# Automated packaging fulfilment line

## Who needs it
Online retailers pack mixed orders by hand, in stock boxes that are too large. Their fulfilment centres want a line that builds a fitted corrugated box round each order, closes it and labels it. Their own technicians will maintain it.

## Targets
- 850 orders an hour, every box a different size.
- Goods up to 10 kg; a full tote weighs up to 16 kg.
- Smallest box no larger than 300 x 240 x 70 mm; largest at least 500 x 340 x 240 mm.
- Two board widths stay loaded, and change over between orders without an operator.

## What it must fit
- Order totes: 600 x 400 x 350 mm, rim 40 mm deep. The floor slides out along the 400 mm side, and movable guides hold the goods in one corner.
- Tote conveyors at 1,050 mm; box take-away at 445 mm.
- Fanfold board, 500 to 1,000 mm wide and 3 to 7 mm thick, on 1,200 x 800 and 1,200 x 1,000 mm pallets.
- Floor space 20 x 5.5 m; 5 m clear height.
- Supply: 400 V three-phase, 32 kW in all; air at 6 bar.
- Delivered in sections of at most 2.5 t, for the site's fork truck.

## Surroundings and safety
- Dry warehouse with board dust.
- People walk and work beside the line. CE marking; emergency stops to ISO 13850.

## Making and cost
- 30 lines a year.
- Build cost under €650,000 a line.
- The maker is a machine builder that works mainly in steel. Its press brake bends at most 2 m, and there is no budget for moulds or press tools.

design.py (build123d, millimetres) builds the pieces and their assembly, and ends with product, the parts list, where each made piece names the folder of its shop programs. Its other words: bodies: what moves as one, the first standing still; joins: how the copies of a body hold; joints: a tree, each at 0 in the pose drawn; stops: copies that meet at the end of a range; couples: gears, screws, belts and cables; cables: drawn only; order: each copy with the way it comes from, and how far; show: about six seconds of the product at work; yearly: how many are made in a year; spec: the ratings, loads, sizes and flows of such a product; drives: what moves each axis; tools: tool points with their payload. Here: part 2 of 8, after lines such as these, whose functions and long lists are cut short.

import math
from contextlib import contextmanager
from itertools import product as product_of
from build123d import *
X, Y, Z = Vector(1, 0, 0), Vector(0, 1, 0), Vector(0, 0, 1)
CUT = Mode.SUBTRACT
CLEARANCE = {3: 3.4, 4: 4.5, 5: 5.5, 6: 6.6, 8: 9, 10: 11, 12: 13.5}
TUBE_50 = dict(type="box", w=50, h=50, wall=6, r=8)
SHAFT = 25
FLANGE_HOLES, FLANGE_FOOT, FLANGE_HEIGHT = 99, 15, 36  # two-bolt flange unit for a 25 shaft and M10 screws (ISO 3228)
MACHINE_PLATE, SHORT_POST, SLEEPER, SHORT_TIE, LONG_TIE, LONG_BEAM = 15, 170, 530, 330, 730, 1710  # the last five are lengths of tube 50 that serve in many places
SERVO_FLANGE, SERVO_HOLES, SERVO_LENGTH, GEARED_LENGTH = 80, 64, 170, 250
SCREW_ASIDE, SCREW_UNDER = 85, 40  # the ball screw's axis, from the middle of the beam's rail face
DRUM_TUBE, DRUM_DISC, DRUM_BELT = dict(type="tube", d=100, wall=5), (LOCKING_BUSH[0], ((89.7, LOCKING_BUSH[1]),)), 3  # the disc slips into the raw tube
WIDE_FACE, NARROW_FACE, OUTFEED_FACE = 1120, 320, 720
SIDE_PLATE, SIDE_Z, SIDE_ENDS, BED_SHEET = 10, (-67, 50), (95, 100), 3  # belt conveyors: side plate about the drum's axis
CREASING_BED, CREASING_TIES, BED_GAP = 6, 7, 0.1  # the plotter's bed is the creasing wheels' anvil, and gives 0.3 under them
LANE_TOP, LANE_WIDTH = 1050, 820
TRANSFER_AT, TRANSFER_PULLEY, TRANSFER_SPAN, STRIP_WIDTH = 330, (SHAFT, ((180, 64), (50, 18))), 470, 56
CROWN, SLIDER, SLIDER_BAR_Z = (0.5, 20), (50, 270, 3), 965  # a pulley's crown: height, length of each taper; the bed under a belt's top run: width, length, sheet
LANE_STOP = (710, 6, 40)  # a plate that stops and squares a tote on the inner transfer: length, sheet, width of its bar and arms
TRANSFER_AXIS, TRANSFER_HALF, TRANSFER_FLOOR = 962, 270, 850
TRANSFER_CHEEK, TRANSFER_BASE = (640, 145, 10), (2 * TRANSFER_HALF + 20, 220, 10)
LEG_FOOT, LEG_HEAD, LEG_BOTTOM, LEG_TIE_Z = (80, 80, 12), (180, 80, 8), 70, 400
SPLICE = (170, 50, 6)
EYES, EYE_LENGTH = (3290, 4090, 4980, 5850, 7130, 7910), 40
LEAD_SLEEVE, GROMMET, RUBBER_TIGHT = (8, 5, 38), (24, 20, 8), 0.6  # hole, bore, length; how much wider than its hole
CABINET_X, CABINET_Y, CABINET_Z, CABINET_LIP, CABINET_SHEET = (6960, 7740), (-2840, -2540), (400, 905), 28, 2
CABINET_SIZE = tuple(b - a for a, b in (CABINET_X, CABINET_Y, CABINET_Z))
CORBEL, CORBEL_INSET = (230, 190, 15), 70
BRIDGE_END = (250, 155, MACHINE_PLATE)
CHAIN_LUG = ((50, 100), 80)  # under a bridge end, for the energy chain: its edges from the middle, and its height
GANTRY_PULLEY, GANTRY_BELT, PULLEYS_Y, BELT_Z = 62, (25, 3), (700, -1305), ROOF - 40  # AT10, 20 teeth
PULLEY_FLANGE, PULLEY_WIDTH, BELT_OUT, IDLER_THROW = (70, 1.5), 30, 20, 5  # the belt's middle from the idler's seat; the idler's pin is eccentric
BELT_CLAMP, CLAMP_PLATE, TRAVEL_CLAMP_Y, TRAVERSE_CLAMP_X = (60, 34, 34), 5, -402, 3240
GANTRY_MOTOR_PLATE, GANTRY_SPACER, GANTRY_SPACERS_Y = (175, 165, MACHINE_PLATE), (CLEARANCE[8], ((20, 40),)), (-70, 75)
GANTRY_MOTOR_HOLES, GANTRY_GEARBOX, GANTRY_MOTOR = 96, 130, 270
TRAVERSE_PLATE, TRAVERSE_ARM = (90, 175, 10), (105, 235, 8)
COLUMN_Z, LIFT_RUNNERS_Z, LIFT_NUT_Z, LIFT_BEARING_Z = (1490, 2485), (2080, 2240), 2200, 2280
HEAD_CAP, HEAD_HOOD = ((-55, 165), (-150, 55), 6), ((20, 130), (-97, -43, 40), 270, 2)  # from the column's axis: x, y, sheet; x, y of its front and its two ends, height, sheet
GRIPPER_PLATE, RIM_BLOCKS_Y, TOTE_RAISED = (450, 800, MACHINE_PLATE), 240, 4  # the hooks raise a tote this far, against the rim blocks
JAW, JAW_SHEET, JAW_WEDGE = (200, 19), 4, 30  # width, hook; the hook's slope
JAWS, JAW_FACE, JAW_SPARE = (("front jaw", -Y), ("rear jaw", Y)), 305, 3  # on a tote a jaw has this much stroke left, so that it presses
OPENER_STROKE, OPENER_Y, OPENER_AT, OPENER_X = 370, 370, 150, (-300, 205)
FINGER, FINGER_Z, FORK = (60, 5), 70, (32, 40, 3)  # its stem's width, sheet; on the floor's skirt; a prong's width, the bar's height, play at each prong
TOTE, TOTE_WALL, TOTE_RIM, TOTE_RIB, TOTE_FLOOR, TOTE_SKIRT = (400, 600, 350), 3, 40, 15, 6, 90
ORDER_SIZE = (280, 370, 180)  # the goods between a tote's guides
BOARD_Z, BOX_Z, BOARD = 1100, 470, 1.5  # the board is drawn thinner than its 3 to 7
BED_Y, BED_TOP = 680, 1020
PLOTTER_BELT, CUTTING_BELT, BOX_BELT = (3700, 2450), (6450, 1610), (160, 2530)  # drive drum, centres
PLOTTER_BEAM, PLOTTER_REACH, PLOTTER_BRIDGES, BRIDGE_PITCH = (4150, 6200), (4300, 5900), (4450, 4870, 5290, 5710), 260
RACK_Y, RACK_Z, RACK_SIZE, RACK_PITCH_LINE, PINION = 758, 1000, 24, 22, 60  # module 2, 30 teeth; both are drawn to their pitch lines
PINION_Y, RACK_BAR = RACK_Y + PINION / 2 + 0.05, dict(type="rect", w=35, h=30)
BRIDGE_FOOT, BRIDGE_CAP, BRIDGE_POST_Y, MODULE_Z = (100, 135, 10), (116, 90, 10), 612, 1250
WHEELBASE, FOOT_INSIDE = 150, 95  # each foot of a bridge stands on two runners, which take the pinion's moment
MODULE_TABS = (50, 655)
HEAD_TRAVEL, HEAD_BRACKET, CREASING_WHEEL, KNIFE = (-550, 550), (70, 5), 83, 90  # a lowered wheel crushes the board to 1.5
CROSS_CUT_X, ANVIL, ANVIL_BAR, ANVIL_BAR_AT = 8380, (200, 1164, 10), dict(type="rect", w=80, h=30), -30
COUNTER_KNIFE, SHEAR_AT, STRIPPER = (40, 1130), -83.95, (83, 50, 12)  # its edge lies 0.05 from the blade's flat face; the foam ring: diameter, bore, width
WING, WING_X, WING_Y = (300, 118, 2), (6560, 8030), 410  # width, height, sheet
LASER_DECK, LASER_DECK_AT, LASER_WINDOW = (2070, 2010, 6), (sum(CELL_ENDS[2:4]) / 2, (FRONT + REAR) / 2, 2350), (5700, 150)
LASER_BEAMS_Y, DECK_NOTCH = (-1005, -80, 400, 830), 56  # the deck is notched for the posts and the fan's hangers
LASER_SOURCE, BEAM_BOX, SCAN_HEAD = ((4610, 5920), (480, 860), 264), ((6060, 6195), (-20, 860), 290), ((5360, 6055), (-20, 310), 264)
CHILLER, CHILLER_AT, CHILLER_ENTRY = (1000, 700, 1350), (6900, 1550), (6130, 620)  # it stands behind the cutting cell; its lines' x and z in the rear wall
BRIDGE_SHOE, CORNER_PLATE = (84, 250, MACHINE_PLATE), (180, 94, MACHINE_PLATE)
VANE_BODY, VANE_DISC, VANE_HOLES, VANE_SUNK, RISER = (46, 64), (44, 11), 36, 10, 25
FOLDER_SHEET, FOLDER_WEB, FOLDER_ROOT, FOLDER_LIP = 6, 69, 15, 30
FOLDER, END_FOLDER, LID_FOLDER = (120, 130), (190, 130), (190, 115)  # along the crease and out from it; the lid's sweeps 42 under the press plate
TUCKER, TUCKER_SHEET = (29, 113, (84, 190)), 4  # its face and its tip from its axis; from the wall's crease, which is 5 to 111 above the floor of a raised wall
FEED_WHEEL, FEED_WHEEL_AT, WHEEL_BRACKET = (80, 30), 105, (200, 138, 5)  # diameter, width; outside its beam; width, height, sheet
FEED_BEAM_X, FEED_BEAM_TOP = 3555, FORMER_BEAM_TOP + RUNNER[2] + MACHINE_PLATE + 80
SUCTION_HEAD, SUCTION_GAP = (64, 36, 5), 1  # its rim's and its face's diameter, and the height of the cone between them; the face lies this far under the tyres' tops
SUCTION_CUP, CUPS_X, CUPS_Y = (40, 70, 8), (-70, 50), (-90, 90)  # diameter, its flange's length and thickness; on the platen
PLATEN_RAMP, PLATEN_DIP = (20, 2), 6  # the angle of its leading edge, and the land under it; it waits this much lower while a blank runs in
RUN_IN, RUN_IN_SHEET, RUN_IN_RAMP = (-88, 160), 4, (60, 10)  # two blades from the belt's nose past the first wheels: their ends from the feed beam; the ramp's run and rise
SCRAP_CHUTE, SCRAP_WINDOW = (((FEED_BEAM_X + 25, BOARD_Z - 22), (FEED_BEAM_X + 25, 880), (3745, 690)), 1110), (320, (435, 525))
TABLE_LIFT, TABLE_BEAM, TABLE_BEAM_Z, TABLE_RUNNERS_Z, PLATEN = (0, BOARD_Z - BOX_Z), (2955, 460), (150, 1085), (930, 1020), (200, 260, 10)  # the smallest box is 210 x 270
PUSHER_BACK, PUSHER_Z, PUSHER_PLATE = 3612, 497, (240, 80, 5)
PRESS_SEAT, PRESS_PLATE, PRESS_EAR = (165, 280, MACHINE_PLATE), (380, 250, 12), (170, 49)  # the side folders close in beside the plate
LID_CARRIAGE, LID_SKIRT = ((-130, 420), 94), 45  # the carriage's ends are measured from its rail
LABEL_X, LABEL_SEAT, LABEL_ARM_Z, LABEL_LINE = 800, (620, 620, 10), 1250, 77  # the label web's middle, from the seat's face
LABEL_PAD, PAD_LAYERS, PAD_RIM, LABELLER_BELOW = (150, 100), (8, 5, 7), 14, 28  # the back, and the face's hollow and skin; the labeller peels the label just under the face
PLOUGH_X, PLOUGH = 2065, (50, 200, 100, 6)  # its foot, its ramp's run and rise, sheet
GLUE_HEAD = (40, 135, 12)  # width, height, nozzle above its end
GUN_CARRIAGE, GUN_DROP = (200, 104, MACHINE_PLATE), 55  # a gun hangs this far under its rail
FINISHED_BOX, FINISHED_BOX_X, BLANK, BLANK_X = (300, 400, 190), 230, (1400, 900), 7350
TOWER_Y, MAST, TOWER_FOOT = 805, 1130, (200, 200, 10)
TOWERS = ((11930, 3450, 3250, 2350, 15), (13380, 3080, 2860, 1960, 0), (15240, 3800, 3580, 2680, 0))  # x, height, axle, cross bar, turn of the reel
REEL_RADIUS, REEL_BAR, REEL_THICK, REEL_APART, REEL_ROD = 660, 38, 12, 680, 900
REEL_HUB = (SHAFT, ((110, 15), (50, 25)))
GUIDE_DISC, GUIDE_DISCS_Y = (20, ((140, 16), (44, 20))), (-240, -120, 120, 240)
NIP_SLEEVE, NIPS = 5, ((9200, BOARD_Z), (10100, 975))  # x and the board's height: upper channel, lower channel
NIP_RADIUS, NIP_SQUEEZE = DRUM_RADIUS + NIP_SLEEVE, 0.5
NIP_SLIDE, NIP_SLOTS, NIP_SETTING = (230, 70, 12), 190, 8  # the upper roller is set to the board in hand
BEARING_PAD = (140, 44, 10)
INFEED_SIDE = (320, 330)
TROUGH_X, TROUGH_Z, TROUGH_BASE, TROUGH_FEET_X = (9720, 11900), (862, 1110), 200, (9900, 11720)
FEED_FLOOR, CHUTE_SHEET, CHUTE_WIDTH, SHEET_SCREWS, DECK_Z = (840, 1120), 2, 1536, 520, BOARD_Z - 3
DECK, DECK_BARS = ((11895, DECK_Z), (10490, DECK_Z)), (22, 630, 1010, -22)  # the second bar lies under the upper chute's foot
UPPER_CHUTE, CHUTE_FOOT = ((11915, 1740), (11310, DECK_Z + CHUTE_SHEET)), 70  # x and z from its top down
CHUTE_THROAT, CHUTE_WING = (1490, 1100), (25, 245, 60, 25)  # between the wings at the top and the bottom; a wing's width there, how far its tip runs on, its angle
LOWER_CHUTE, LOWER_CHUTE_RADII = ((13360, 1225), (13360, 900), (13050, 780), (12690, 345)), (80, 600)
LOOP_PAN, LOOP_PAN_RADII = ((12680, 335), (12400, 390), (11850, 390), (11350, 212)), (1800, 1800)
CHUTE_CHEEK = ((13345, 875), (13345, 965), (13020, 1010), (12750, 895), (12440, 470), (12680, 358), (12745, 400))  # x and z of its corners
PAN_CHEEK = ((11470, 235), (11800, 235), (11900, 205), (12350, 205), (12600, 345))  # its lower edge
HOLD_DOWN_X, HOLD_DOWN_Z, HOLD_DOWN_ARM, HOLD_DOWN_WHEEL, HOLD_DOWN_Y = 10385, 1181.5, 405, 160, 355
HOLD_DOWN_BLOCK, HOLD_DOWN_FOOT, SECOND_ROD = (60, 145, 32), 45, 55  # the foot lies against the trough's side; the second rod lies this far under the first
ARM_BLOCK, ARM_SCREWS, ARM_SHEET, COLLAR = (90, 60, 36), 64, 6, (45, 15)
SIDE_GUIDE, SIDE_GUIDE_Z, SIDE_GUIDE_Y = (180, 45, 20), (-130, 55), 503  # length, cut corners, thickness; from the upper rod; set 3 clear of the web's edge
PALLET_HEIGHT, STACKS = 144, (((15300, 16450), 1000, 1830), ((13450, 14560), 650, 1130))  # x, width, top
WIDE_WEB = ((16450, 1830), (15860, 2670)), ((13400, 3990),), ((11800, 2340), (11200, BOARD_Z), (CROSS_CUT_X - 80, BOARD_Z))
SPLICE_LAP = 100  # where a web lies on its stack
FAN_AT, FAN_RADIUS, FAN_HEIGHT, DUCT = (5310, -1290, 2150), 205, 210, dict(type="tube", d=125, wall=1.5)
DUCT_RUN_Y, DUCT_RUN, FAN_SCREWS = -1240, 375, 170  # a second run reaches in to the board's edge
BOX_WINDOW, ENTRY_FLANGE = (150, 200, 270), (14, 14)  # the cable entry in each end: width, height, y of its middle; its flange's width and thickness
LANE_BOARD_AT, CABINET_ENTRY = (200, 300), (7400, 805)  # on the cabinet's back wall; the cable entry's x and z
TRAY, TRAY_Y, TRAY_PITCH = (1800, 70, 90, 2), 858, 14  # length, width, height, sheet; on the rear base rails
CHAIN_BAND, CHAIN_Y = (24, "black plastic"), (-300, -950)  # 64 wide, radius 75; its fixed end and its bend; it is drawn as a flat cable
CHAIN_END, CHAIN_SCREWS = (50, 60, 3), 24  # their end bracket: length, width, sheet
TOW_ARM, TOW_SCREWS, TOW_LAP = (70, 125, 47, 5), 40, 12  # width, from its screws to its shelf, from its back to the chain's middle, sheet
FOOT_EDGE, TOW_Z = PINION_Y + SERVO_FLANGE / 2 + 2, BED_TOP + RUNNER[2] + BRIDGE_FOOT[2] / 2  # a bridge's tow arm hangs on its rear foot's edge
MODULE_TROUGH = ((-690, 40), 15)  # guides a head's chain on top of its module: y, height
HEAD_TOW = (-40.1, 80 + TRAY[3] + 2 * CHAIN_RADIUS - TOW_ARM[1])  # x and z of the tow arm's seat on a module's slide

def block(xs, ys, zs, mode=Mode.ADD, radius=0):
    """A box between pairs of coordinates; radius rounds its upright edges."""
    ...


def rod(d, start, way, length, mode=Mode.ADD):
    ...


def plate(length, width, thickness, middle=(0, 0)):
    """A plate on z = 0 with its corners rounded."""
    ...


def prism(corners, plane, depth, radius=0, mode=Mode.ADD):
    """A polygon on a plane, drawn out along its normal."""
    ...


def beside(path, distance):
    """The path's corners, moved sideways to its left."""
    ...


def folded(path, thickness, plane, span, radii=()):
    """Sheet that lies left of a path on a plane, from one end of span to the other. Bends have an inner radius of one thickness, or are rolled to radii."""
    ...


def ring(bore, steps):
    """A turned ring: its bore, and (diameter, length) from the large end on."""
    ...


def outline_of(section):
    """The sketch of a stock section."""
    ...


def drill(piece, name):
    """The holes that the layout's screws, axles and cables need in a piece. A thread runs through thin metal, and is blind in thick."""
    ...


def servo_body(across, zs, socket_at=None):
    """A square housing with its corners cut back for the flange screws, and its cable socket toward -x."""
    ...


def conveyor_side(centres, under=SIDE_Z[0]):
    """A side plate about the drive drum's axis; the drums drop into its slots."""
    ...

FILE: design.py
def make_leg_foot_plate():
    with BuildPart() as piece:
        plate(*LEG_FOOT)
        drill(piece, "Leg foot plate")
    return piece.part


def make_leg_head_plate():
    with BuildPart() as piece:
        plate(*LEG_HEAD)
        drill(piece, "Leg head plate")
    return piece.part


def make_splice_plate():
    with BuildPart() as piece:
        plate(*SPLICE)
        with BuildSketch():
            with Locations(*grid(both(48), 0, 0)):
                SlotCenterToCenter(36, CLEARANCE[6])
        extrude(amount=SPLICE[2], mode=CUT)
    return piece.part


def make_leg_foot():
    with BuildPart() as piece:
        Cone(30, 20, 16, align=(Align.CENTER, Align.CENTER, Align.MIN))
        rod(12, (0, 0, 16), Z, 79)
    return piece.part


def make_transfer_cheek():
    length, height, thickness = TRANSFER_CHEEK
    with BuildPart() as piece:
        plate(length, height, thickness, (0, height / 2))
        for x in both(TRANSFER_SPAN / 2):
            block(both(14, x), (TRANSFER_AXIS - TRANSFER_FLOOR, height), (0, thickness), CUT)
            rod(28, (x, TRANSFER_AXIS - TRANSFER_FLOOR, 0), Z, thickness, CUT)
        drill(piece, "Transfer cheek")
    return piece.part


def make_transfer_base():
    with BuildPart() as piece:
        plate(*TRANSFER_BASE)
        drill(piece, "Transfer base")
    return piece.part


def make_transfer_pulley():
    (d, face), (height, taper) = TRANSFER_PULLEY[1][0], CROWN
    with BuildPart() as piece:
        ring(*TRANSFER_PULLEY)
        with BuildSketch(Plane.XZ):
            Polygon((d / 2 - height, 0), (d / 2 + 1, 0), (d / 2 + 1, face), (d / 2 - height, face), (d / 2, face - taper), (d / 2, taper), align=None)
        revolve(axis=Axis.Z, mode=CUT)
        drill(piece, "Transfer pulley")
    return piece.part


def make_transfer_slider():
    width, length, sheet = SLIDER
    top = TRANSFER_AXIS + TRANSFER_PULLEY[1][0][0] / 2 - BED_GAP - SLIDER_BAR_Z - 25
    with BuildPart() as piece:
        folded([(width / 2, top), (-width / 2, top), (-width / 2, 0)], sheet, Plane.XZ, both(length / 2))
    return piece.part


def make_lane_stop():
    length, sheet, width = LANE_STOP
    reach = TRANSFER_AT - TOTE[0] / 2
    with BuildPart() as piece:
        block((-48, reach), both(length / 2), (0, sheet), radius=5)
        block((-60, reach - width), both(length / 2 - width), (0, sheet), CUT, 8)
        drill(piece, "Lane stop")
    return piece.part


def make_small_gear_motor():
    with BuildPart() as piece:
        block((-62, 62), (-32, 32), (0, FLANGE_FOOT), radius=8)
        block((-36, 36), (-50, 32), (0, 60), radius=8)
        rod(54, (0, -50, 32), -Y, 110)
        rod(40.1, (0, 0, 0), Z, 60, CUT)
        drill(piece, "Small gear motor")
    return piece.part


def make_small_gear_hub():
    with BuildPart() as piece:
        rod(40, (0, 0, 2), Z, 58)
        rod(SHAFT, (0, 0, 0), Z, 60, CUT)
    return piece.part


def make_photo_eye():
    with BuildPart() as piece:
        block(both(EYE_LENGTH / 2), (-11, 11), (0, 12), radius=4)
        rod(9, (EYE_LENGTH / 2, 0, 7), X, 1)
        drill(piece, "Photo-eye")
    return piece.part


def make_lead_sleeve():
    outside, bore, length = LEAD_SLEEVE
    with BuildPart() as piece:
        rod(outside + RUBBER_TIGHT, (0, 0, 0), -Z, length)
        rod(bore, (0, 0, 0), -Z, length, CUT)
    return piece.part


def make_grommet():
    outside, bore, length = GROMMET
    with BuildPart() as piece:
        rod(outside + RUBBER_TIGHT, (0, 0, 0), -Z, length)
        rod(outside + 6, (0, 0, 0), Z, 2)
        rod(bore, (0, 0, 2), -Z, length + 2, CUT)
    return piece.part


def make_reflector():
    with BuildPart() as piece:
        block((-15, 15), (-22, 22), (0, 12))
        block((9, 15), (-22, 22), (0, 36))
        drill(piece, "Reflector")
    return piece.part


def make_button_box():
    with BuildPart() as piece:
        prism([(0, 0), (0, -105), (-60, -105), (-100, -50)], Plane.YZ.offset(-75), 150)
        block((-75, 75), (-5, 0), (-1, 45))
        drill(piece, "Button box")
    return piece.part


def make_stop_button():
    with BuildPart() as piece:
        rod(22, (0, 0, 0), Z, 12)
        rod(40, (0, 0, 12), Z, 12)
    return piece.part


def make_start_button():
    with BuildPart() as piece:
        rod(26, (0, 0, 0), Z, 8)
    return piece.part


def make_measuring_bar():
    with BuildPart() as piece:
        block((-25, 25), (-300, 300), (0, 70))
        for y in range(-270, 300, 45):
            block((-15, 15), both(12, y), (68, 70), CUT)
        for x, y in product_of(both(25), range(-247, 248, 38)):  # ribbed sides
            block(both(3, x), both(14, y), (12, 58), CUT)
        drill(piece, "Measuring bar")
    return piece.part


def make_code_reader():
    with BuildPart() as piece:
        block((-22, 22), (-45, 45), (0, 45), radius=8)
        drill(piece, "Code reader")
    return piece.part


def make_cabinet_shell():
    length, depth, height = CABINET_SIZE
    with BuildPart() as piece:
        folded([(0, CABINET_LIP), (0, 0), (depth, 0), (depth, height), (0, height), (0, height - CABINET_LIP)], CABINET_SHEET, Plane.YZ, (0, length))
        with BuildSketch(Plane.XZ.offset(-depth)):
            with Locations((CABINET_ENTRY[0] - CABINET_X[0], CABINET_ENTRY[1] - CABINET_Z[0])):
                RectangleRounded(BOX_WINDOW[1], BOX_WINDOW[0], 20)
        extrude(amount=CABINET_SHEET, mode=CUT)
        drill(piece, "Cabinet shell")
    return piece.part


def make_cabinet_end():
    with BuildPart() as piece:
        plate(*CABINET_SIZE[1:], CABINET_SHEET)
    return piece.part


def make_cabinet_door():
    with BuildPart() as piece:
        plate(CABINET_SIZE[0], CABINET_SIZE[2], CABINET_SHEET)
        drill(piece, "Cabinet door")
    return piece.part


# ---------------------------------------------------------------- pieces: tote gantry and totes
def make_corbel():
    with BuildPart() as piece:
        plate(*CORBEL)
        drill(piece, "Corbel")
    return piece.part


def make_bridge_end():
    with BuildPart() as piece:
        plate(*BRIDGE_END)
        block(CHAIN_LUG[0], (-BRIDGE_END[1] / 2 - CHAIN_LUG[1], 0), (0, BRIDGE_END[2]), radius=5)
        drill(piece, "Bridge end")
    return piece.part


def make_gantry_motor_plate():
    with BuildPart() as piece:
        plate(*GANTRY_MOTOR_PLATE, (sum(GANTRY_SPACERS_Y) / 2, -18))
        rod(40, (0, 0, 0), Z, MACHINE_PLATE, CUT)
        drill(piece, "Gantry motor plate")
    return piece.part


def make_gantry_spacer():
    with BuildPart() as piece:
        ring(*GANTRY_SPACER)
        drill(piece, "Gantry spacer")
    return piece.part


def make_gantry_gearbox():
    with BuildPart() as piece:
        plate(120, 120, 12)
        rod(116, (0, 0, 12), Z, GANTRY_GEARBOX - 12)
        rod(20.1, (0, 0, 0), Z, 30, CUT)
        drill(piece, "Gantry gearbox")
    return piece.part


def make_gantry_motor():
    with BuildPart() as piece:
        servo_body(120, (GANTRY_GEARBOX, GANTRY_GEARBOX + GANTRY_MOTOR - 50), GANTRY_GEARBOX + 180)
        rod(110, (0, 0, GANTRY_GEARBOX + GANTRY_MOTOR - 50), Z, 50)
    return piece.part


def make_gantry_shaft():
    with BuildPart() as piece:
        rod(20, (0, 0, 30), -Z, 78)
    return piece.part


def flanged_pulley(z):
    across, thickness = PULLEY_FLANGE
    rod(GANTRY_PULLEY, (0, 0, z), Z, PULLEY_WIDTH)
    for start in (z, z + PULLEY_WIDTH - thickness):
        rod(across, (0, 0, start), Z, thickness)


def make_drive_pulley():
    with BuildPart() as piece:
        flanged_pulley(0)
        for k in range(20):
            with Locations(Rot(0, 0, 18 * k + 9) * Pos(GANTRY_PULLEY / 2, 0, PULLEY_WIDTH / 2)):
                Box(5, 4, PULLEY_WIDTH - 2 * PULLEY_FLANGE[1], mode=CUT)
        rod(20, (0, 0, 0), Z, PULLEY_WIDTH, CUT)
    return piece.part


def make_idler_pulley():
    with BuildPart() as piece:
        flanged_pulley(BELT_OUT - PULLEY_WIDTH / 2)
        rod(30.1, (0, 0, 0), Z, 2 * BELT_OUT, CUT)
    return piece.part


def make_idler_pin():
    """A spanner turns it about its screw, which then clamps it: the belt's centres change by 5 either way."""
    low, high = both(PULLEY_WIDTH / 2 + 0.1, BELT_OUT)
    with BuildPart() as piece:
        rod(30, (0, 0, 0), Z, 2 * BELT_OUT)
        rod(38, (0, 0, 0), Z, low)
        with BuildSketch(Plane.XY.offset(high)):
            RegularPolygon(18, 6, major_radius=False)
        extrude(amount=2 * BELT_OUT - high)
        drill(piece, "Idler pin")
    return piece.part


def make_belt_clamp():
    """The belt's teeth lie in its grooves."""
    (length, width, height), (band, thick) = BELT_CLAMP, GANTRY_BELT
    zs = BELT_OUT - band / 2 - 1, height
    with BuildPart() as piece:
        block(both(length / 2), both(width / 2), (0, height))
        block(both(length / 2), (-thick / 2, thick / 2 + CLAMP_PLATE), zs, CUT)
        for x in range(5 - length // 2, length // 2, 10):
            block(both(2.6, x), (-thick / 2 - 2.5, 0), zs, CUT)
        drill(piece, "Belt clamp")
    return piece.part


def make_clamp_plate():
    (length, _, height), (band, thick) = BELT_CLAMP, GANTRY_BELT
    with BuildPart() as piece:
        block(both(length / 2), (thick / 2, thick / 2 + CLAMP_PLATE), (BELT_OUT - band / 2 - 1, height))
    return piece.part


def make_traverse_motor_plate():
    with BuildPart() as piece:
        plate(*TRAVERSE_PLATE, (0, -38))
        rod(30, (0, 0, 0), Z, TRAVERSE_PLATE[2], CUT)
        drill(piece, "Traverse motor plate")
    return piece.part


def make_traverse_idler_plate():
    with BuildPart() as piece:
        plate(TRAVERSE_PLATE[0], TRAVERSE_PLATE[1] - 25, 8, (0, -50))
        drill(piece, "Traverse idler plate")
    return piece.part


def make_traverse_arm():
    with BuildPart() as piece:
        plate(*TRAVERSE_ARM)
        drill(piece, "Traverse arm")
    return piece.part


def make_gantry_carriage():
    section, length = CUT_LIST["Gantry carriage"]
    with BuildPart() as piece:
        extrude(outline_of(section), amount=length)
        drill(piece, "Gantry carriage")
    return piece.part


def make_head_cap():
    """It closes the column and carries the hood; the lift's servo stands through its notch."""
    xs, ys, sheet = HEAD_CAP
    room = SERVO_FLANGE / 2 + 2
    with BuildPart() as piece:
        block(xs, ys, (0, sheet), radius=12)
        block(both(room, SCREW_ASIDE), (-room, ys[1] + 10), (0, sheet), CUT, 10)
        drill(piece, "Head cap")
    return piece.part


def make_head_hood():
    """It covers the lift's coupling and motor bracket, and is open below and behind for air."""
    (left, right), (front, short, long), height, sheet = HEAD_HOOD
    with BuildPart() as piece:
        folded([(left, short), (left, front), (right, front), (right, long)], sheet, Plane.XY, (-height, 0))
    return piece.part


def make_gripper_plate():
    with BuildPart() as piece:
        plate(*GRIPPER_PLATE)
        block((-170, 170), (-200, 90), (0, GRIPPER_PLATE[2]), CUT, 30)
        for xs, ys in (((-165, -100), (230, 330)), ((70, 165), (120, 330)), ((-165, -70), (-330, -230)), ((70, 165), (-330, -230))):
            block(xs, ys, (0, GRIPPER_PLATE[2]), CUT, 30)
        drill(piece, "Gripper plate")
    return piece.part


def make_rim_block():
    """It bears on the rim's top, and its nose stops the rim along x."""
    drop = COLUMN_Z[0] - MACHINE_PLATE - LANE_TOP - TOTE_RAISED - TOTE[2]
    with BuildPart() as piece:
        prism([(-26, 0), (-26, -drop), (1, -drop), (1, -drop - 14), (11, -drop - 32), (22, -drop - 32), (22, 0)], Plane.XY, MACHINE_PLATE, 1)
        drill(piece, "Rim block")
    return piece.part


def make_jaw():
    """The hook's tip passes 4 under the rim of a tote that stands on the rollers."""
    width, hook = JAW
    slope, outside = math.tan(math.radians(JAW_WEDGE)), JAW_FACE - TOTE[1] / 2
    root = LANE_TOP + TOTE_RAISED + TOTE[2] - TOTE_RIM - (COLUMN_Z[0] - MACHINE_PLATE - 2) + outside * slope
    with BuildPart() as piece:
        folded([(0, 0), (0, root), (-hook, root - hook * slope)], JAW_SHEET, Plane.YZ, both(width / 2))
        drill(piece, "Jaw")
    return piece.part


def make_opener_cylinder():
    with BuildPart() as piece:
        block(OPENER_X, both(22), (-44, 0), radius=3)
        for y in both(22):
            block(OPENER_X, both(3, y), (-38, -32), CUT)
        drill(piece, "Opener cylinder")
    return piece.part


def make_opener_slide():
    with BuildPart() as piece:
        block(both(50, OPENER_AT), both(28), (-60, -32.05), radius=3)
        block(both(50, OPENER_AT), both(22.05), (-44.05, -37.95), CUT)
        block(both(50, OPENER_AT), both(19.05), (-38, -32), CUT)
        drill(piece, "Opener slide")
    return piece.part


def fork():
    """A stem from the opener's slide, and a bar with a prong beyond each end of the floor's skirt."""
    (width, sheet), (prong, height, play) = FINGER, FORK
    drop, reach = COLUMN_Z[0] - MACHINE_PLATE - 60 - LANE_TOP - TOTE_RAISED - FINGER_Z, OPENER_Y - TOTE[1] / 2 + 1
    ends = both(TOTE[0] / 2 + play + prong, -OPENER_AT)
    folded([(reach, -drop), (32, -drop), (32, 0), (-22, 0)], sheet, Plane.YZ, ends)
    for xs in zip(ends, both(width / 2)):
        block(xs, (-22, reach), (height - drop, 0), CUT)
    block(both(TOTE[0] / 2 + play, -OPENER_AT), (reach - 9, reach), (-drop - sheet, -drop), CUT)


def make_opener_finger():
    with BuildPart() as piece:
        fork()
        drill(piece, "Opener finger")
    return piece.part


def make_rear_opener_finger():
    with BuildPart() as piece:
        fork()
        mirror(about=Plane.XZ, mode=Mode.REPLACE)
        drill(piece, "Rear opener finger")
    return piece.part


def make_tote_body():
    length, width, height = TOTE
    top, x, y = height - TOTE_RIM, length / 2 - TOTE_RIB, width / 2 - TOTE_RIB
    with BuildPart() as piece:
        block(both(x), both(y), (TOTE_FLOOR, top), radius=8)
        block(both(x + 13), both(y + 13), (TOTE_FLOOR, TOTE_FLOOR + 12), radius=12)
        for at in (-255, -60, 60, 255):
            block(both(x + 12), both(5, at), (TOTE_FLOOR, top))
        for at in (-160, 160):
            block(both(5, at), both(y + 12), (TOTE_FLOOR + 20, top))
        for z in (130, 220):
            block(both(14, -110), (-y - 13, -y), (z, z + 8))
            rod(8.2, (-110, -y - 7, z), Z, 8, CUT)
        for a, b in product_of((-1, 1), (-1, 1)):  # each corner has a rib, over a waffled buffer
            block((a * 160, a * (x + 12)), (b * 255, b * (y + 12)), (TOTE_FLOOR + 20, TOTE_FLOOR + 106), radius=3)
            block(both(5, a * (x + 2)), both(5, b * (y + 2)), (TOTE_FLOOR + 20, top))
            with Locations(*grid([a * s for s in (172, 186)], b * (y + 12), range(38, 110, 20))):
                Box(11, 14, 16, mode=CUT)
            with Locations(*grid(a * (x + 12), [b * s for s in (268, 282)], range(38, 110, 20))):
                Box(14, 11, 16, mode=CUT)
        block(both(x - TOTE_WALL), both(y - TOTE_WALL), (0, height), CUT, 5)
        tote_guides()
    return piece.part


def make_tote_rim():
    length, width, height = TOTE
    with BuildPart() as piece:
        block(both(length / 2), both(width / 2), (height - TOTE_RIM, height), radius=16)
        block(both(length / 2 - 28), both(width / 2 - 28), (0, height), CUT, 5)
        for y, x in product_of(range(-220, 221, 40), both(length / 2 - 28)):
            block(both(8, x), both(6, y), (height - 8, height), CUT)
        rod(8, (-110, TOTE_RIB - width / 2 - 7, TOTE_SKIRT + 5), Z, height - TOTE_RIM - TOTE_SKIRT - 5)  # the guides' release rod
        block(both(18, -110), (-width / 2, TOTE_RIB - width / 2 - 1), (228, 244))
    return piece.part


def make_tote_floor():
    length, width, _ = TOTE
    with BuildPart() as piece:
        block(both(length / 2), both(width / 2 + 4), (0, TOTE_SKIRT))
        block(both(length / 2), both(width / 2 - 1), (TOTE_FLOOR, TOTE_SKIRT), CUT)
        for y in both(width / 2 - 5):
            block(both(length / 2), both(5, y), (TOTE_FLOOR + 13, TOTE_FLOOR + 18))  # lips, by which it hangs on the body's flange
    return piece.part


def tote_guides():
    """They hold the goods in the corner toward +x and +y, so that the gantry centres any order on the blank. They are drawn fixed."""
    length, width, height = TOTE
    x, y = length / 2 - 28, width / 2 - 28
    guides = (x - ORDER_SIZE[0] - 12, x - ORDER_SIZE[0]), (y - ORDER_SIZE[1] - 12, y - ORDER_SIZE[1])
    for reach, top in ((0, height - 10), (11, height - TOTE_RIM)):  # under the rim they reach the walls
        block(guides[0], both(y + reach), (TOTE_FLOOR + 2, top))
        block(both(x + reach), guides[1], (TOTE_FLOOR + 2, top))
    block((guides[0][1] - 50, guides[0][1]), both(y - 20), (height - 20, height - 10))


# ---------------------------------------------------------------- pieces: cutting, forming and closing stations (inside the enclosure
def make_plotter_side():
    with BuildPart() as piece:
        conveyor_side(PLOTTER_BELT[1])
        drill(piece, "Plotter side")
    return piece.part


def make_cutting_side():
    with BuildPart() as piece:
        conveyor_side(CUTTING_BELT[1])
        drill(piece, "Cutting side")
    return piece.part


def make_box_side():
    with BuildPart() as piece:
        conveyor_side(BOX_BELT[1])
        drill(piece, "Box side")
    return piece.part


def make_plotter_bed():
    with BuildPart() as piece:
        plate(PLOTTER_BELT[1] - 140, WIDE_FACE - 20, CREASING_BED)
    return piece.part


def make_cutting_bed():
    with BuildPart() as piece:
        plate(CUTTING_BELT[1] - 140, NARROW_FACE - 20, BED_SHEET)
    return piece.part


def make_box_bed():
    with BuildPart() as piece:
        plate(BOX_BELT[1] - 140, NARROW_FACE - 20, BED_SHEET)
    return piece.part


def make_scrap_chute():
    corners, width = SCRAP_CHUTE
    with BuildPart() as piece:
        folded([(x - corners[0][0], z - FEED_BEAM_TOP) for x, z in corners], CHUTE_SHEET, Plane.XZ, both(width / 2))
        drill(piece, "Scrap chute")
    return piece.part


def make_scrap_spout():
    with BuildPart() as piece:
        folded([(-95, 80), (0, 4), (0, -40)], CHUTE_SHEET, Plane.YZ, both(SCRAP_WINDOW[0] / 2 - 5))
        drill(piece, "Scrap spout")
    return piece.part


def make_table_wing():
    width, height, sheet = WING
    with BuildPart() as piece:
        folded([(width / 2, 0), (width / 2, height), (-width / 2, height), (-width / 2, 0)], sheet, Plane.YZ, (0, WING_X[1] - WING_X[0]))
    return piece.part


def make_rack():
    with BuildPart() as piece:
        block((0, PLOTTER_REACH[1] - PLOTTER_REACH[0] + 100), (-RACK_PITCH_LINE, 0), (0, RACK_SIZE))
        drill(piece, "Rack")
    return piece.part

def make_pinion():
    with BuildPart() as piece:
        rod(PINION, (0, 0, 0), Z, RACK_SIZE)
        rod(44, (0, 0, RACK_SIZE), Z, 28)
        rod(20, (0, 0, 0), Z, 60, CUT)
    return piece.part


def make_bridge_foot():
    width, _, thickness = BRIDGE_FOOT
    end, outside = width / 2, FOOT_EDGE - BED_Y
    with BuildPart() as piece:
        prism([(-end, -FOOT_INSIDE), (end, -FOOT_INSIDE), (WHEELBASE + end, -30), (WHEELBASE + end, 30), (end, outside), (-end, outside)], Plane.XY, thickness, 5)
        rod(30, (0, PINION_Y - BED_Y, 0), Z, thickness, CUT)
        drill(piece, "Bridge foot")
    return piece.part


def make_bridge_cap():
    with BuildPart() as piece:
        plate(*BRIDGE_CAP)
        drill(piece, "Bridge cap")
    return piece.part


def make_tow_arm():
    """Its back lies on y = 0 and its screws on z = 0; the shelf carries an energy chain's moving end."""
    width, height, lane, sheet = TOW_ARM
    with BuildPart() as piece:
        folded([(lane + CHAIN_END[1] / 2, height), (0, height), (0, -TOW_LAP)], sheet, Plane.YZ, both(width / 2))
        drill(piece, "Tow arm")
    return piece.part


def make_chain_end():
    """The link's pivots and the comb that the leads are tied to are left off"""
    (length, width, sheet), height = CHAIN_END, CHAIN_BAND[0]
    with BuildPart() as piece:
        folded([(-width / 2, height), (-width / 2, 0), (width / 2, 0), (width / 2, height)], sheet, Plane.YZ, both(length / 2))
        drill(piece, "Chain end")
    return piece.part


def make_linear_module():
    (ys, height), (_, width, _, sheet), lane = MODULE_TROUGH, TRAY, HEAD_TOW[0] + TOW_ARM[2]
    with BuildPart() as piece:
        block(both(40), both(700), (0, 80), radius=4)
        for y in both(MODULE_TABS[1]):
            block(both(58), both(20, y), (0, 10))
        block((-40, -38), both(620), (25, 55), CUT)
        block(both(39), both(39, 660), (80, 270))  # its servo
        rod(22, (0, 660, 270), Z, 18)
        block(both(width / 2, lane), ys, (80, 80 + height))
        block(both(width / 2 - sheet, lane), ys, (80 + sheet, 80 + height), CUT)
        drill(piece, "Linear module")
    return piece.part


def make_module_slide():
    back, tow = HEAD_TOW
    with BuildPart() as piece:
        block((-60, back), both(70), (0, 80))
        block((back - MACHINE_PLATE, back), both(TOW_ARM[0] / 2), (80, tow + TOW_LAP))
        block((-41, -38.1), both(60), (25.1, 54.9))
        drill(piece, "Module slide")
    return piece.part


def make_head_bracket():
    width, sheet = HEAD_BRACKET
    with BuildPart() as piece:
        folded([(30, -90), (30, 0), (-42, 0)], sheet, Plane.XZ, both(width / 2))
        drill(piece, "Head bracket")
    return piece.part


def make_wheel_pin():
    with BuildPart() as piece:
        rod(20, (0, 0, 0), Z, 32)
        rod(26, (0, 0, 0), Z, 19.9)
        rod(26, (0, 0, 30.1), Z, 1.9)
        drill(piece, "Wheel pin")
    return piece.part


def make_creasing_wheel():
    with BuildPart() as piece:
        rod(CREASING_WHEEL - 12, (0, 0, 20), Z, 10)
        with Locations((0, 0, 25)):
            Torus(CREASING_WHEEL / 2 - 1.5, 1.5)
        rod(CREASING_WHEEL - 3, (0, 0, 23.6), Z, 2.8)
        rod(20.1, (0, 0, 0), Z, 40, CUT)
    return piece.part


def make_circular_knife():
    """Bevelled on one side; the flat face shears against the counter knife."""
    with BuildPart() as piece:
        with BuildSketch(Plane.XZ):
            Polygon((13.1, 12), (25, 12), (25, 24), (KNIFE / 2, 24), (KNIFE / 2 - 6, 26), (25, 26), (25, 30), (10.05, 30), (10.05, 20), (13.1, 20), align=None)
        revolve(axis=Axis.Z)
    return piece.part


def make_stripper_ring():
    """It holds the board on the counter knife beside the blade, and rolls the blade."""
    outside, bore, width = STRIPPER
    with BuildPart() as piece:
        rod(outside, (0, 0, 24 - width), Z, width)
        rod(bore, (0, 0, 24 - width), Z, width, CUT)
    return piece.part


def make_counter_knife():
    with BuildPart() as piece:
        block((0, COUNTER_KNIFE[0]), both(COUNTER_KNIFE[1] / 2), (0, ANVIL[2]))
        drill(piece, "Counter knife")
    return piece.part


def make_anvil():
    length, width, thickness = ANVIL
    with BuildPart() as piece:
        plate(length, width, thickness, (-60, 0))
        block((SHEAR_AT - 8, SHEAR_AT + COUNTER_KNIFE[0] + 1), both(width / 2 - 14), (0, thickness), CUT, 3)
        drill(piece, "Anvil")
    return piece.part


def make_laser_deck():
    """The steel ceiling of the laser's room. It runs from wall to wall, so that no stray light reaches the clear roof; fire-stop sealant closes its rim."""
    xs, ys = both(LASER_DECK[0] / 2), both((FAR - NEAR - TUBE_50["w"]) / 2)
    with BuildPart() as piece:
        plate(*LASER_DECK)
        for x, y, _ in grid(xs, ys, 0) + grid(both(FAN_SCREWS, FAN_AT[0] - LASER_DECK_AT[0]), ys[0], 0):
            block(both(DECK_NOTCH / 2, x), both(DECK_NOTCH / 2, y), (0, LASER_DECK[2]), CUT, 5)
        rod(250, (LASER_WINDOW[0] - LASER_DECK_AT[0], LASER_WINDOW[1] - LASER_DECK_AT[1], 0), Z, LASER_DECK[2], CUT)
        drill(piece, "Laser deck")
    return piece.part


def make_laser_source():
    """The source, and the beam guide that leads from its end to the scan head."""
    (x0, x1), ys, height = LASER_SOURCE
    guide_x, guide_y, guide_height = BEAM_BOX
    with BuildPart() as piece:
        block((0, x1 - x0), [y - ys[0] for y in ys], (0, height), radius=6)
        rod(70, (x1 - x0, 190, 140), X, guide_x[0] - x1)
        rod(60, (0, 270, 190), -X, 40)
        block([x - x0 for x in guide_x], [y - ys[0] for y in guide_y], (0, guide_height), radius=6)
        rod(120, (guide_x[0] - x0, LASER_WINDOW[1] - ys[0], 140), -X, guide_x[0] - SCAN_HEAD[0][1])
        drill(piece, "Laser source")
    return piece.part


def make_scan_head():
    (x0, x1), (y0, y1), height = SCAN_HEAD
    with BuildPart() as piece:
        block((0, x1 - x0), (0, y1 - y0), (0, height), radius=6)
        block((0, x1 - x0), (0, y1 - y0), (height - 8, height - 6), CUT)  # the seam under its cover
        block((2, x1 - x0 - 2), (2, y1 - y0 - 2), (height - 8, height - 6), radius=4)
        rod(200, (LASER_WINDOW[0] - x0, LASER_WINDOW[1] - y0, 0), -Z, 50)
        drill(piece, "Scan head")
    return piece.part


def make_chiller():
    length, width, height = CHILLER
    with BuildPart() as piece:
        block(both(length / 2), both(width / 2), (80, height - 40), radius=15)
        for x, y in product_of(both(length / 2 - 80), both(width / 2 - 80)):
            rod(70, (x, y, 0), Z, 80)
        for x in both(length / 4):
            rod(440, (x, 0, height - 40), Z, 40)
        for z in range(700, height - 100, 50):
            block(both(length / 2 - 80), (width / 2 - 10, width / 2), (z, z + 25), CUT)
    return piece.part


def make_bridge_shoe():
    with BuildPart() as piece:
        plate(*BRIDGE_SHOE)
        drill(piece, "Bridge shoe")
    return piece.part


def make_corner_plate():
    with BuildPart() as piece:
        plate(*CORNER_PLATE, (35, 0))
        drill(piece, "Corner plate")
    return piece.part


def make_gun_carriage():
    with BuildPart() as piece:
        plate(*GUN_CARRIAGE, (GUN_CARRIAGE[0] / 2 - GUN_DROP - GLUE_HEAD[0] / 2, 0))
        drill(piece, "Gun carriage")
    return piece.part


def make_actuator_riser():
    with BuildPart() as piece:
        plate(*VANE_BODY, RISER)
        drill(piece, "Actuator riser")
    return piece.part


def make_vane_actuator():
    length, across = VANE_BODY
    with BuildPart() as piece:
        block(both(across / 2), both(across / 2), (-VANE_DISC[1] - length, -VANE_DISC[1]), radius=5)
        rod(14.1, (0, 0, 0), -Z, 40, CUT)
        drill(piece, "Vane actuator")
    return piece.part


def make_vane_output():
    with BuildPart() as piece:
        rod(VANE_DISC[0], (0, 0, 0), -Z, VANE_DISC[1] - 0.2)
        rod(14, (0, 0, 0), -Z, 40)
        drill(piece, "Vane output")
    return piece.part


def paddle(width, reach, tucker=False):
    """A folder's face and the web by which it turns; a wall's folder runs on, to carry the corner tucker's actuator."""
    end = reach + (VANE_DISC[1] + VANE_BODY[0]) * tucker
    folded([(width, 0), (0, 0), (0, -FOLDER_WEB)], FOLDER_SHEET, Plane.XZ, (-end, -FOLDER_ROOT))
    if tucker:
        block((FOLDER_LIP, width), (reach, end), (-FOLDER_SHEET, 0), CUT)


def make_folder():
    with BuildPart() as piece:
        paddle(*FOLDER, tucker=True)
        drill(piece, "Folder")
    return piece.part


def make_end_folder():
    with BuildPart() as piece:
        paddle(*END_FOLDER, tucker=True)
        drill(piece, "End folder")
    return piece.part


def make_lid_folder():
    with BuildPart() as piece:
        paddle(*LID_FOLDER)
        drill(piece, "Lid folder")
    return piece.part


def make_tucker():
    """Its face begins close to the wall's crease, and runs on past the actuator."""
    face, tip, span = TUCKER
    inner, outer = (s - FOLDER[1] for s in span)
    with BuildPart() as piece:
        folded([(0, -VANE_DISC[0] / 2), (0, face), (inner, face)], TUCKER_SHEET, Plane.YZ, (-22, 10))
        block((-tip, 10), (inner, -2 * TUCKER_SHEET), (face - TUCKER_SHEET, face))
        block((-tip, -38), (inner, outer), (face - TUCKER_SHEET, face))
        drill(piece, "Tucker")
    return piece.part


def make_wheel_bracket():
    width, height, sheet = WHEEL_BRACKET
    with BuildPart() as piece:
        folded([(-width / 2, height), (-width / 2, 0), (width / 2, 0), (width / 2, height)], sheet, Plane.YZ, (-22, FEED_WHEEL_AT + 55))
        drill(piece, "Wheel bracket")
    return piece.part


def make_run_in_blade():
    """It stands on edge, so that the trim falls past it; y = 0 is the blank's path, and its neck passes over the scrap chute."""
    (tip, end), (run, rise), top = RUN_IN, RUN_IN_RAMP, -SUCTION_GAP
    neck = SCRAP_CHUTE[0][0][1] - BOARD_Z + 2
    with BuildPart() as piece:
        prism([(tip, neck), (-15, neck), (0, -70), (70, -70), (90, neck), (end, neck), (end, top), (tip + run, top), (tip, top - rise)], Plane.XY, RUN_IN_SHEET, 3)
        drill(piece, "Run-in blade")
    return piece.part


def make_feed_wheel_axle():
    with BuildPart() as piece:
        rod(20, (0, 0, 0), Z, FEED_WHEEL[1] + 8)
        rod(30, (0, 0, 0), Z, 4.9)
        rod(30, (0, 0, FEED_WHEEL[1] + 5.1), Z, 2.9)
        drill(piece, "Feed wheel axle")
    return piece.part


def make_feed_wheel():
    with BuildPart() as piece:
        rod(FEED_WHEEL[0], (0, 0, 5), Z, FEED_WHEEL[1])
        rod(20.1, (0, 0, 0), Z, FEED_WHEEL[1] + 5, CUT)
    return piece.part


def make_suction_head():
    """It lies wholly under the blank's path. Its rim is lower than the folders' faces, so that an edge which droops rides up the cone."""
    (across, face, cone), height = SUCTION_HEAD, BOARD_Z - SUCTION_GAP - FEED_BEAM_TOP - WHEEL_BRACKET[2]
    with BuildPart() as piece:
        rod(24, (0, 0, 0), Z, height - 20)
        rod(across, (0, 0, height - 20), Z, 20 - cone)
        with Locations((0, 0, height - cone / 2)):
            Cone(across / 2, face / 2, cone)
        rod(face - 8, (0, 0, height), -Z, 0.5, CUT)
        drill(piece, "Suction head")
    return piece.part


def make_table_arm():
    """It dips under the rear wall's folder."""
    y, low, top = TABLE_BEAM[1], TABLE_RUNNERS_Z[0] - 45 - BOARD_Z + PLATEN[2], -80
    with BuildPart() as piece:
        prism([(-55, 0), (-55, -90), (100, low), (y + 125, low), (y + 125, -8), (y - 40, -8), (y - 70, top), (105, top), (55, 0)], Plane.XY, MACHINE_PLATE, 5)
        drill(piece, "Table arm")
    return piece.part


def make_platen():
    """The edge that the blank meets is a ramp."""
    (length, width, thickness), (angle, land) = PLATEN, PLATEN_RAMP
    rise = Vector(-1, math.tan(math.radians(angle)))
    toe, crest = (Vector(length / 2, land) + rise * run for run in (-1, thickness / rise.Y))
    with BuildPart() as piece:
        plate(*PLATEN)
        prism([(toe.X, toe.Y), (toe.X, crest.Y), (crest.X, crest.Y)], Plane.XZ.offset(-width), 2 * width, mode=CUT)
        for at in grid(CUPS_X, CUPS_Y, 0):
            rod(SUCTION_CUP[0] + 2, at, Z, PLATEN[2], CUT)
        drill(piece, "Platen")
    return piece.part


def make_suction_cup():
    """Its lip is drawn pressed level with the platen."""
    across, length, flange = SUCTION_CUP
    with BuildPart() as piece:
        block(both(across / 2 + 2), both(length / 2), (-flange, 0), radius=8)
        rod(12, (0, 0, -flange), -Z, 12)
        rod(across, (0, 0, 0), Z, PLATEN[2])
        with Locations((0, 0, PLATEN[2] - 3)):
            Cone(4, across / 2 - 2, 6, mode=CUT)
        drill(piece, "Suction cup")
    return piece.part


def make_pusher_plate():
    with BuildPart() as piece:
        plate(*PUSHER_PLATE, (0, 20))
        drill(piece, "Pusher plate")
    return piece.part


def make_press_seat():
    with BuildPart() as piece:
        plate(*PRESS_SEAT, (PRESS_SEAT[0] / 2 - 35, 0))
        drill(piece, "Press seat")
    return piece.part


def make_press_plate():
    length, width, thickness = PRESS_PLATE
    with BuildPart() as piece:
        plate(length, width, thickness)
        block((0, length / 2 + PRESS_EAR[0]), (width / 2 - PRESS_EAR[1], width / 2), (0, thickness), radius=5)
        drill(piece, "Press plate")
    return piece.part


def make_lid_carriage():
    xs, width = LID_CARRIAGE
    with BuildPart() as piece:
        block(xs, both(width / 2), (0, MACHINE_PLATE), radius=5)
        drill(piece, "Lid carriage")
    return piece.part


def make_label_seat():
    with BuildPart() as piece:
        plate(*LABEL_SEAT)
        drill(piece, "Label seat")
    return piece.part


def make_label_pad():
    """The pad's back, with the ejector's port."""
    (length, width), ear = LABEL_PAD, 26
    with BuildPart() as piece:
        plate(length, width + ear, PAD_LAYERS[0], (0, ear / 2))
        rod(8, (0, -10, 0), Z, PAD_LAYERS[0], CUT)
        drill(piece, "Label pad")
    return piece.part


def make_pad_face():
    _, hollow, skin = PAD_LAYERS
    with BuildPart() as piece:
        plate(*LABEL_PAD, hollow + skin)
        block(*(both(size / 2 - PAD_RIM) for size in LABEL_PAD), (0, hollow), CUT, 5)
        with GridLocations(22, 20, 6, 4):
            Cylinder(1.5, 2 * (hollow + skin), mode=CUT)
        drill(piece, "Pad face")
    return piece.part


def make_labeller():
    with BuildPart() as piece:
        prism([(0, 0), (330, 0), (460, 250), (460, 640), (0, 640)], Plane.XY, 15, 20)
        block((0, 200), (0, 200), (15, 170), radius=12)
        for x, y in ((250, 60), (260, 190), (330, 250), (40, 250)):
            rod(30, (x, y, 15), Z, 125)
        for x, y in ((150, 480), (385, 370)):
            rod(76, (x, y, 15), Z, 135)
        rod(170, (385, 370, 25), Z, 104)  # the spent liner
        drill(piece, "Labeller")
    return piece.part


def make_label_reel():
    with BuildPart() as piece:
        rod(300, (0, 0, 0), Z, 104)
        rod(76, (0, 0, 0), Z, 104, CUT)
    return piece.part


def make_glue_head():
    width, height, nozzle = GLUE_HEAD
    with BuildPart() as piece:
        plate(width, width, height)
        rod(8, (width / 2, 0, height - nozzle), X, 10)
        drill(piece, "Glue head")
    return piece.part


def make_glue_melter():
    with BuildPart() as piece:
        block(both(260), both(170), (0, 420), radius=20)
        block((-200, 40), both(120), (420, 440), radius=15)
        block(both(300), both(25), (0, 8))
        drill(piece, "Glue melter")
    return piece.part


def make_lid_plough():
    foot, run, rise, sheet = PLOUGH
    with BuildPart() as piece:
        folded([(foot + run, rise), (foot, 0), (0, 0)], sheet, Plane.XZ, both(PRESS_PLATE[1] / 2))
        drill(piece, "Lid plough")
    return piece.part


def make_finished_box():
    length, width, height = FINISHED_BOX
    with BuildPart() as piece:
        block(both(length / 2), both(width / 2), (0, height))
        block(both(length / 2 - 4), both(width / 2 - 4), (4, height - 4), CUT)
        block((-length / 2, length / 2 + 3), both(width / 2 + 3), (height - LID_SKIRT, height))  # the lid hangs on the leading wall
    return piece.part


def make_board_blank():
    with BuildPart() as piece:
        block(both(BLANK[0] / 2), both(BLANK[1] / 2), (0, BOARD))
    return piece.part


# ---------------------------------------------------------------- pieces: fanfold towers, board feeds, outfeed and fume duct
def reel_tips(tower, beyond=0):
    """The two upper tips of a tower's reel, first the one nearer the stacks."""
    x, _, z, _, turn = tower
    return [(x + (REEL_RADIUS + beyond) * math.cos(math.radians(a + turn)), z + (REEL_RADIUS + beyond) * math.sin(math.radians(a + turn))) for a in (30, 150)]


def web(path, width):
    """Board that lies on a path in the x-z plane, from the stack on."""
    prism([*path, *beside(path, -BOARD)[::-1]], Plane.XZ.offset(-width / 2), width)
    block((-SPLICE_LAP, BOARD), both(width / 2), (0, BOARD))


def stack(xs, width, top):
    block((0, xs[1] - xs[0]), both(width / 2), (0, top - PALLET_HEIGHT))
    for z, x in product_of(range(100, top - PALLET_HEIGHT - 40, 100), (0, xs[1] - xs[0])):
        block(both(6, x), both(width / 2), (z, z + 12), CUT)


def pallet(width):
    """EN 13698 pallet, 1200 long."""
    for y in (50 - width / 2, 0, width / 2 - 50):
        block(both(600), both(50, y), (0, 22))
        for x in (-527.5, 0, 527.5):
            block(both(72.5, x), both(50, y), (22, 100))
    for x in (-527.5, 0, 527.5):
        block(both(72.5, x), both(width / 2), (100, 122))
    for y in spread(60 - width / 2, width / 2 - 60, 5):
        block(both(600), both(60, y), (122, PALLET_HEIGHT))


def from_first(corners, first):
    return [(x - first[0], z - first[1]) for x, z in corners]


def rolled_sheet(corners, radii):
    """A sheet that lies on a path in the x-z plane, which runs toward -x from the origin."""
    folded(from_first(corners, corners[0])[::-1], CHUTE_SHEET, Plane.XZ, both(CHUTE_WIDTH / 2), radii[::-1])


def nip_slot(x, z, top):
    block(both(14, x), (z - NIP_RADIUS - 14, top), (0, SIDE_PLATE), CUT)


def make_tower_foot():
    """Its four holes take the site's floor anchors"""
    with BuildPart() as piece:
        plate(*TOWER_FOOT)
        for x, y in product_of(both(70), both(70)):
            rod(14, (x, y, 0), Z, TOWER_FOOT[2], CUT)
    return piece.part


def make_reel_star():
    """A triangle on six spokes; one tip lies on +y."""
    with BuildPart() as piece:
        with BuildSketch():
            RegularPolygon(REEL_RADIUS + REEL_BAR, 3, rotation=90)
            fillet(vertices(), REEL_BAR / 2)
            RegularPolygon(REEL_RADIUS - REEL_BAR, 3, rotation=90, mode=CUT)
            for turn in (0, 120, 240):
                with Locations(Rot(0, 0, turn) * Pos(0, REEL_RADIUS / 4 - 10)):
                    Rectangle(REEL_BAR - 8, 1.5 * REEL_RADIUS - 20)
            Circle(70)
            Circle(SHAFT / 2 + 0.5, mode=CUT)
            with PolarLocations(REEL_RADIUS, 3, 90):
                Circle(6.1, mode=CUT)
        extrude(amount=REEL_THICK)
        drill(piece, "Reel star")
    return piece.part


def make_reel_hub():
    with BuildPart() as piece:
        ring(*REEL_HUB)
        drill(piece, "Reel hub")
    return piece.part


def make_guide_disc():
    with BuildPart() as piece:
        ring(*GUIDE_DISC)
        drill(piece, "Guide disc")
    return piece.part


def make_nip_sleeve():
    with BuildPart() as piece:
        rod(2 * NIP_RADIUS, (0, 0, -550), Z, 1100)
        rod(DRUM_TUBE["d"] + 0.04, (0, 0, -550), Z, 1100, CUT)
    return piece.part


def make_infeed_side():
    length, height = INFEED_SIDE
    with BuildPart() as piece:
        block(both(length / 2), (125 - height, 125), (0, SIDE_PLATE), radius=10)
        nip_slot(0, 0, 125)
        drill(piece, "Infeed side")
    return piece.part


def make_trough_side():
    x, z = NIPS[1]
    with BuildPart() as piece:
        block([v - x for v in TROUGH_X], [v - z for v in TROUGH_Z], (0, SIDE_PLATE), radius=5)
        nip_slot(0, 0, TROUGH_Z[1] - z)
        drill(piece, "Trough side")
    return piece.part


def make_nip_slide():
    with BuildPart() as piece:
        plate(*NIP_SLIDE)
        rod(SHAFT + 3, (0, 0, 0), Z, NIP_SLIDE[2], CUT)
        with BuildSketch():
            with Locations(*grid(both(NIP_SLOTS / 2), 0, 0)):
                SlotCenterToCenter(2 * NIP_SETTING, CLEARANCE[8], 90)
        extrude(amount=NIP_SLIDE[2], mode=CUT)
        drill(piece, "Nip slide")
    return piece.part


def make_bearing_pad():
    with BuildPart() as piece:
        plate(*BEARING_PAD)
        drill(piece, "Bearing pad")
    return piece.part


def make_feed_floor():
    with BuildPart() as piece:
        plate(*FEED_FLOOR, CHUTE_SHEET, (FEED_FLOOR[0] / 2, 0))
        drill(piece, "Feed floor")
    return piece.part


def make_trough_deck():
    length = math.dist(*DECK)
    with BuildPart() as piece:
        plate(length, CHUTE_WIDTH, CHUTE_SHEET, (length / 2, 0))
        drill(piece, "Trough deck")
    return piece.part


def make_upper_chute():
    """x runs down the slope. Two wings, folded up on slanting creases, funnel the web; the foot lies on the deck."""
    (x0, z0), (x1, z1) = UPPER_CHUTE
    length, (mouth, throat), (narrow, broad, tip, angle) = math.dist(*UPPER_CHUTE), (w / 2 for w in CHUTE_THROAT), CHUTE_WING
    toe, end = Vector(length, 0) + Vector(x0 - x1, z0 - z1).normalized() * CHUTE_FOOT, round(length) - 40
    crease, rise = math.hypot(end, mouth - throat), Vector(1, 0).rotate(Axis.Z, angle)
    with BuildPart(mode=Mode.PRIVATE) as wing:
        folded([(-10, 0), (3, 0), (3 + broad * rise.X, broad * rise.Y)], CHUTE_SHEET, Plane.YZ, (0, crease))
        leaf = Plane((0, 3, 0), X, (0, -rise.Y, rise.X))
        prism([(crease, narrow), (crease + tip, broad - 25), (crease + tip - 20, broad), (crease, broad)], leaf, CHUTE_SHEET)
        prism([(0, narrow), (crease + tip, broad - 10), (crease + tip, broad + 1), (0, broad + 1)], leaf.offset(-1), CHUTE_SHEET + 2, mode=CUT)
    placed = pose((0, mouth, 0), Z, Vector(end, throat - mouth).normalized()) * wing.part
    with BuildPart() as piece:
        folded([(end, 0), (length, 0), (toe.X, toe.Y)], CHUTE_SHEET, Plane.XZ, both(throat))
        prism([(0, -mouth), (end, -throat), (end, throat), (0, mouth)], Plane.XY, CHUTE_SHEET)
        add([placed, placed.mirror(Plane.XZ)])
        block((-10, 0), both(mouth), (0, CHUTE_SHEET), CUT)
        drill(piece, "Upper chute")
    return piece.part


def make_lower_chute():
    """Its back stands before the narrow stack; the web slides down over its crown."""
    with BuildPart() as piece:
        rolled_sheet(LOWER_CHUTE, LOWER_CHUTE_RADII)
        drill(piece, "Lower chute")
    return piece.part


def make_chute_cheek():
    with BuildPart() as piece:
        with BuildSketch() as shape:
            Polygon(*from_first(CHUTE_CHEEK, LOWER_CHUTE[0]), align=None)
            crown = from_first(CHUTE_CHEEK[2:4], LOWER_CHUTE[0])
            fillet([v for v in shape.vertices() if min(math.dist((v.X, v.Y), c) for c in crown) > 1], 10)
            fillet([shape.vertices().sort_by_distance(c)[0] for c in crown], 400)
        extrude(amount=CHUTE_SHEET, dir=Z)
    return piece.part


def make_loop_pan():
    """An arch that keeps the web's slack loop off the floor."""
    with BuildPart() as piece:
        rolled_sheet(LOOP_PAN, LOOP_PAN_RADII)
        drill(piece, "Loop pan")
    return piece.part


def make_pan_cheek():
    """It closes the arch's side; its upper edge follows the pan's top face."""
    top, foot = beside(from_first(LOOP_PAN, LOOP_PAN[0]), -CHUTE_SHEET), from_first(PAN_CHEEK, LOOP_PAN[0])
    with BuildPart() as piece:
        with BuildSketch() as shape:
            Polygon(*top, (top[-1][0], -LOOP_PAN[0][1]), (top[0][0], -LOOP_PAN[0][1]), align=None)
            for corner, radius in zip(top[1:], LOOP_PAN_RADII):
                fillet(shape.vertices().sort_by_distance(corner)[0], radius + CHUTE_SHEET)
            Polygon(*foot, (foot[-1][0], 100), (foot[0][0], 100), align=None, mode=Mode.INTERSECT)
        extrude(amount=CHUTE_SHEET, dir=Z)
    return piece.part


def make_hold_down_block():
    width, height, thickness = HOLD_DOWN_BLOCK
    under = HOLD_DOWN_Z - TROUGH_Z[1] + HOLD_DOWN_FOOT
    with BuildPart() as piece:
        block(both(width / 2), (-under, height - under), (0, thickness), radius=4)
        for at in grid(0, (0, -SECOND_ROD), 0):
            rod(SHAFT + 0.05, at, Z, thickness, CUT)
        drill(piece, "Hold-down block")
    return piece.part


def make_arm_block():
    """It slides and turns on the upper rod, and carries a wheel's fork."""
    with BuildPart() as piece:
        plate(*ARM_BLOCK)
        rod(SHAFT + 0.05, (0, 0, 0), Z, ARM_BLOCK[2], CUT)
        drill(piece, "Arm block")
    return piece.part


def make_side_guide():
    """It slides on both rods up to the web's edge; the lower bore only keeps it upright."""
    (length, corner, thickness), (low, high) = SIDE_GUIDE, SIDE_GUIDE_Z
    half = [(length / 2 - corner, low), (length / 2, low + corner), (length / 2, high - corner), (length / 2 - corner, high)]
    with BuildPart() as piece:
        prism([*half, *((-x, y) for x, y in half[::-1])], Plane.XY, thickness, 20)
        rod(SHAFT + 0.05, (0, 0, 0), Z, thickness, CUT)
        rod(SHAFT + 0.5, (0, -SECOND_ROD, 0), Z, thickness, CUT)
        drill(piece, "Side guide")
    return piece.part


def make_hold_down_arm():
    half, tip = ARM_BLOCK[0] / 2, HOLD_DOWN_ARM + 18
    with BuildPart() as piece:
        prism([(-half, -26), (half, -26), (2 * half, -14), (tip, -14), (tip, 14), (2 * half, 14), (half, 26), (-half, 26)], Plane.XY, ARM_SHEET, 8)
        rod(SHAFT + 1, (0, 0, 0), Z, ARM_SHEET, CUT)
        drill(piece, "Hold-down arm")
    return piece.part


def make_guide_wheel_pin():
    length = ARM_BLOCK[2]
    with BuildPart() as piece:
        rod(20, (0, 0, 0), Z, length)
        rod(26, (0, 0, 0), Z, 2.9)
        rod(26, (0, 0, length), -Z, 2.9)
        drill(piece, "Guide wheel pin")
    return piece.part


def make_clamp_collar():
    with BuildPart() as piece:
        ring(SHAFT, (COLLAR,))
        block(both(0.8), (0, COLLAR[0]), (0, COLLAR[1]), CUT)
    return piece.part


def make_guide_wheel():
    with BuildPart() as piece:
        rod(HOLD_DOWN_WHEEL, (0, 0, 3), Z, ARM_BLOCK[2] - 6)
        rod(20.1, (0, 0, 0), Z, 40, CUT)
    return piece.part


def make_wide_pallet():
    with BuildPart() as piece:
        pallet(1000)
    return piece.part


def make_narrow_pallet():
    with BuildPart() as piece:
        pallet(800)
    return piece.part


def make_wide_stack():
    with BuildPart() as piece:
        stack(*STACKS[0])
    return piece.part


def make_narrow_stack():
    with BuildPart() as piece:
        stack(*STACKS[1])
    return piece.part


def make_wide_web():
    path = [*WIDE_WEB[0], *reel_tips(TOWERS[2], REEL_BAR), *WIDE_WEB[1], *reel_tips(TOWERS[0], REEL_BAR), *WIDE_WEB[2]]
    with BuildPart() as piece:
        web([(x - WIDE_WEB[0][0][0], z - WIDE_WEB[0][0][1]) for x, z in path], STACKS[0][1])
    return piece.part
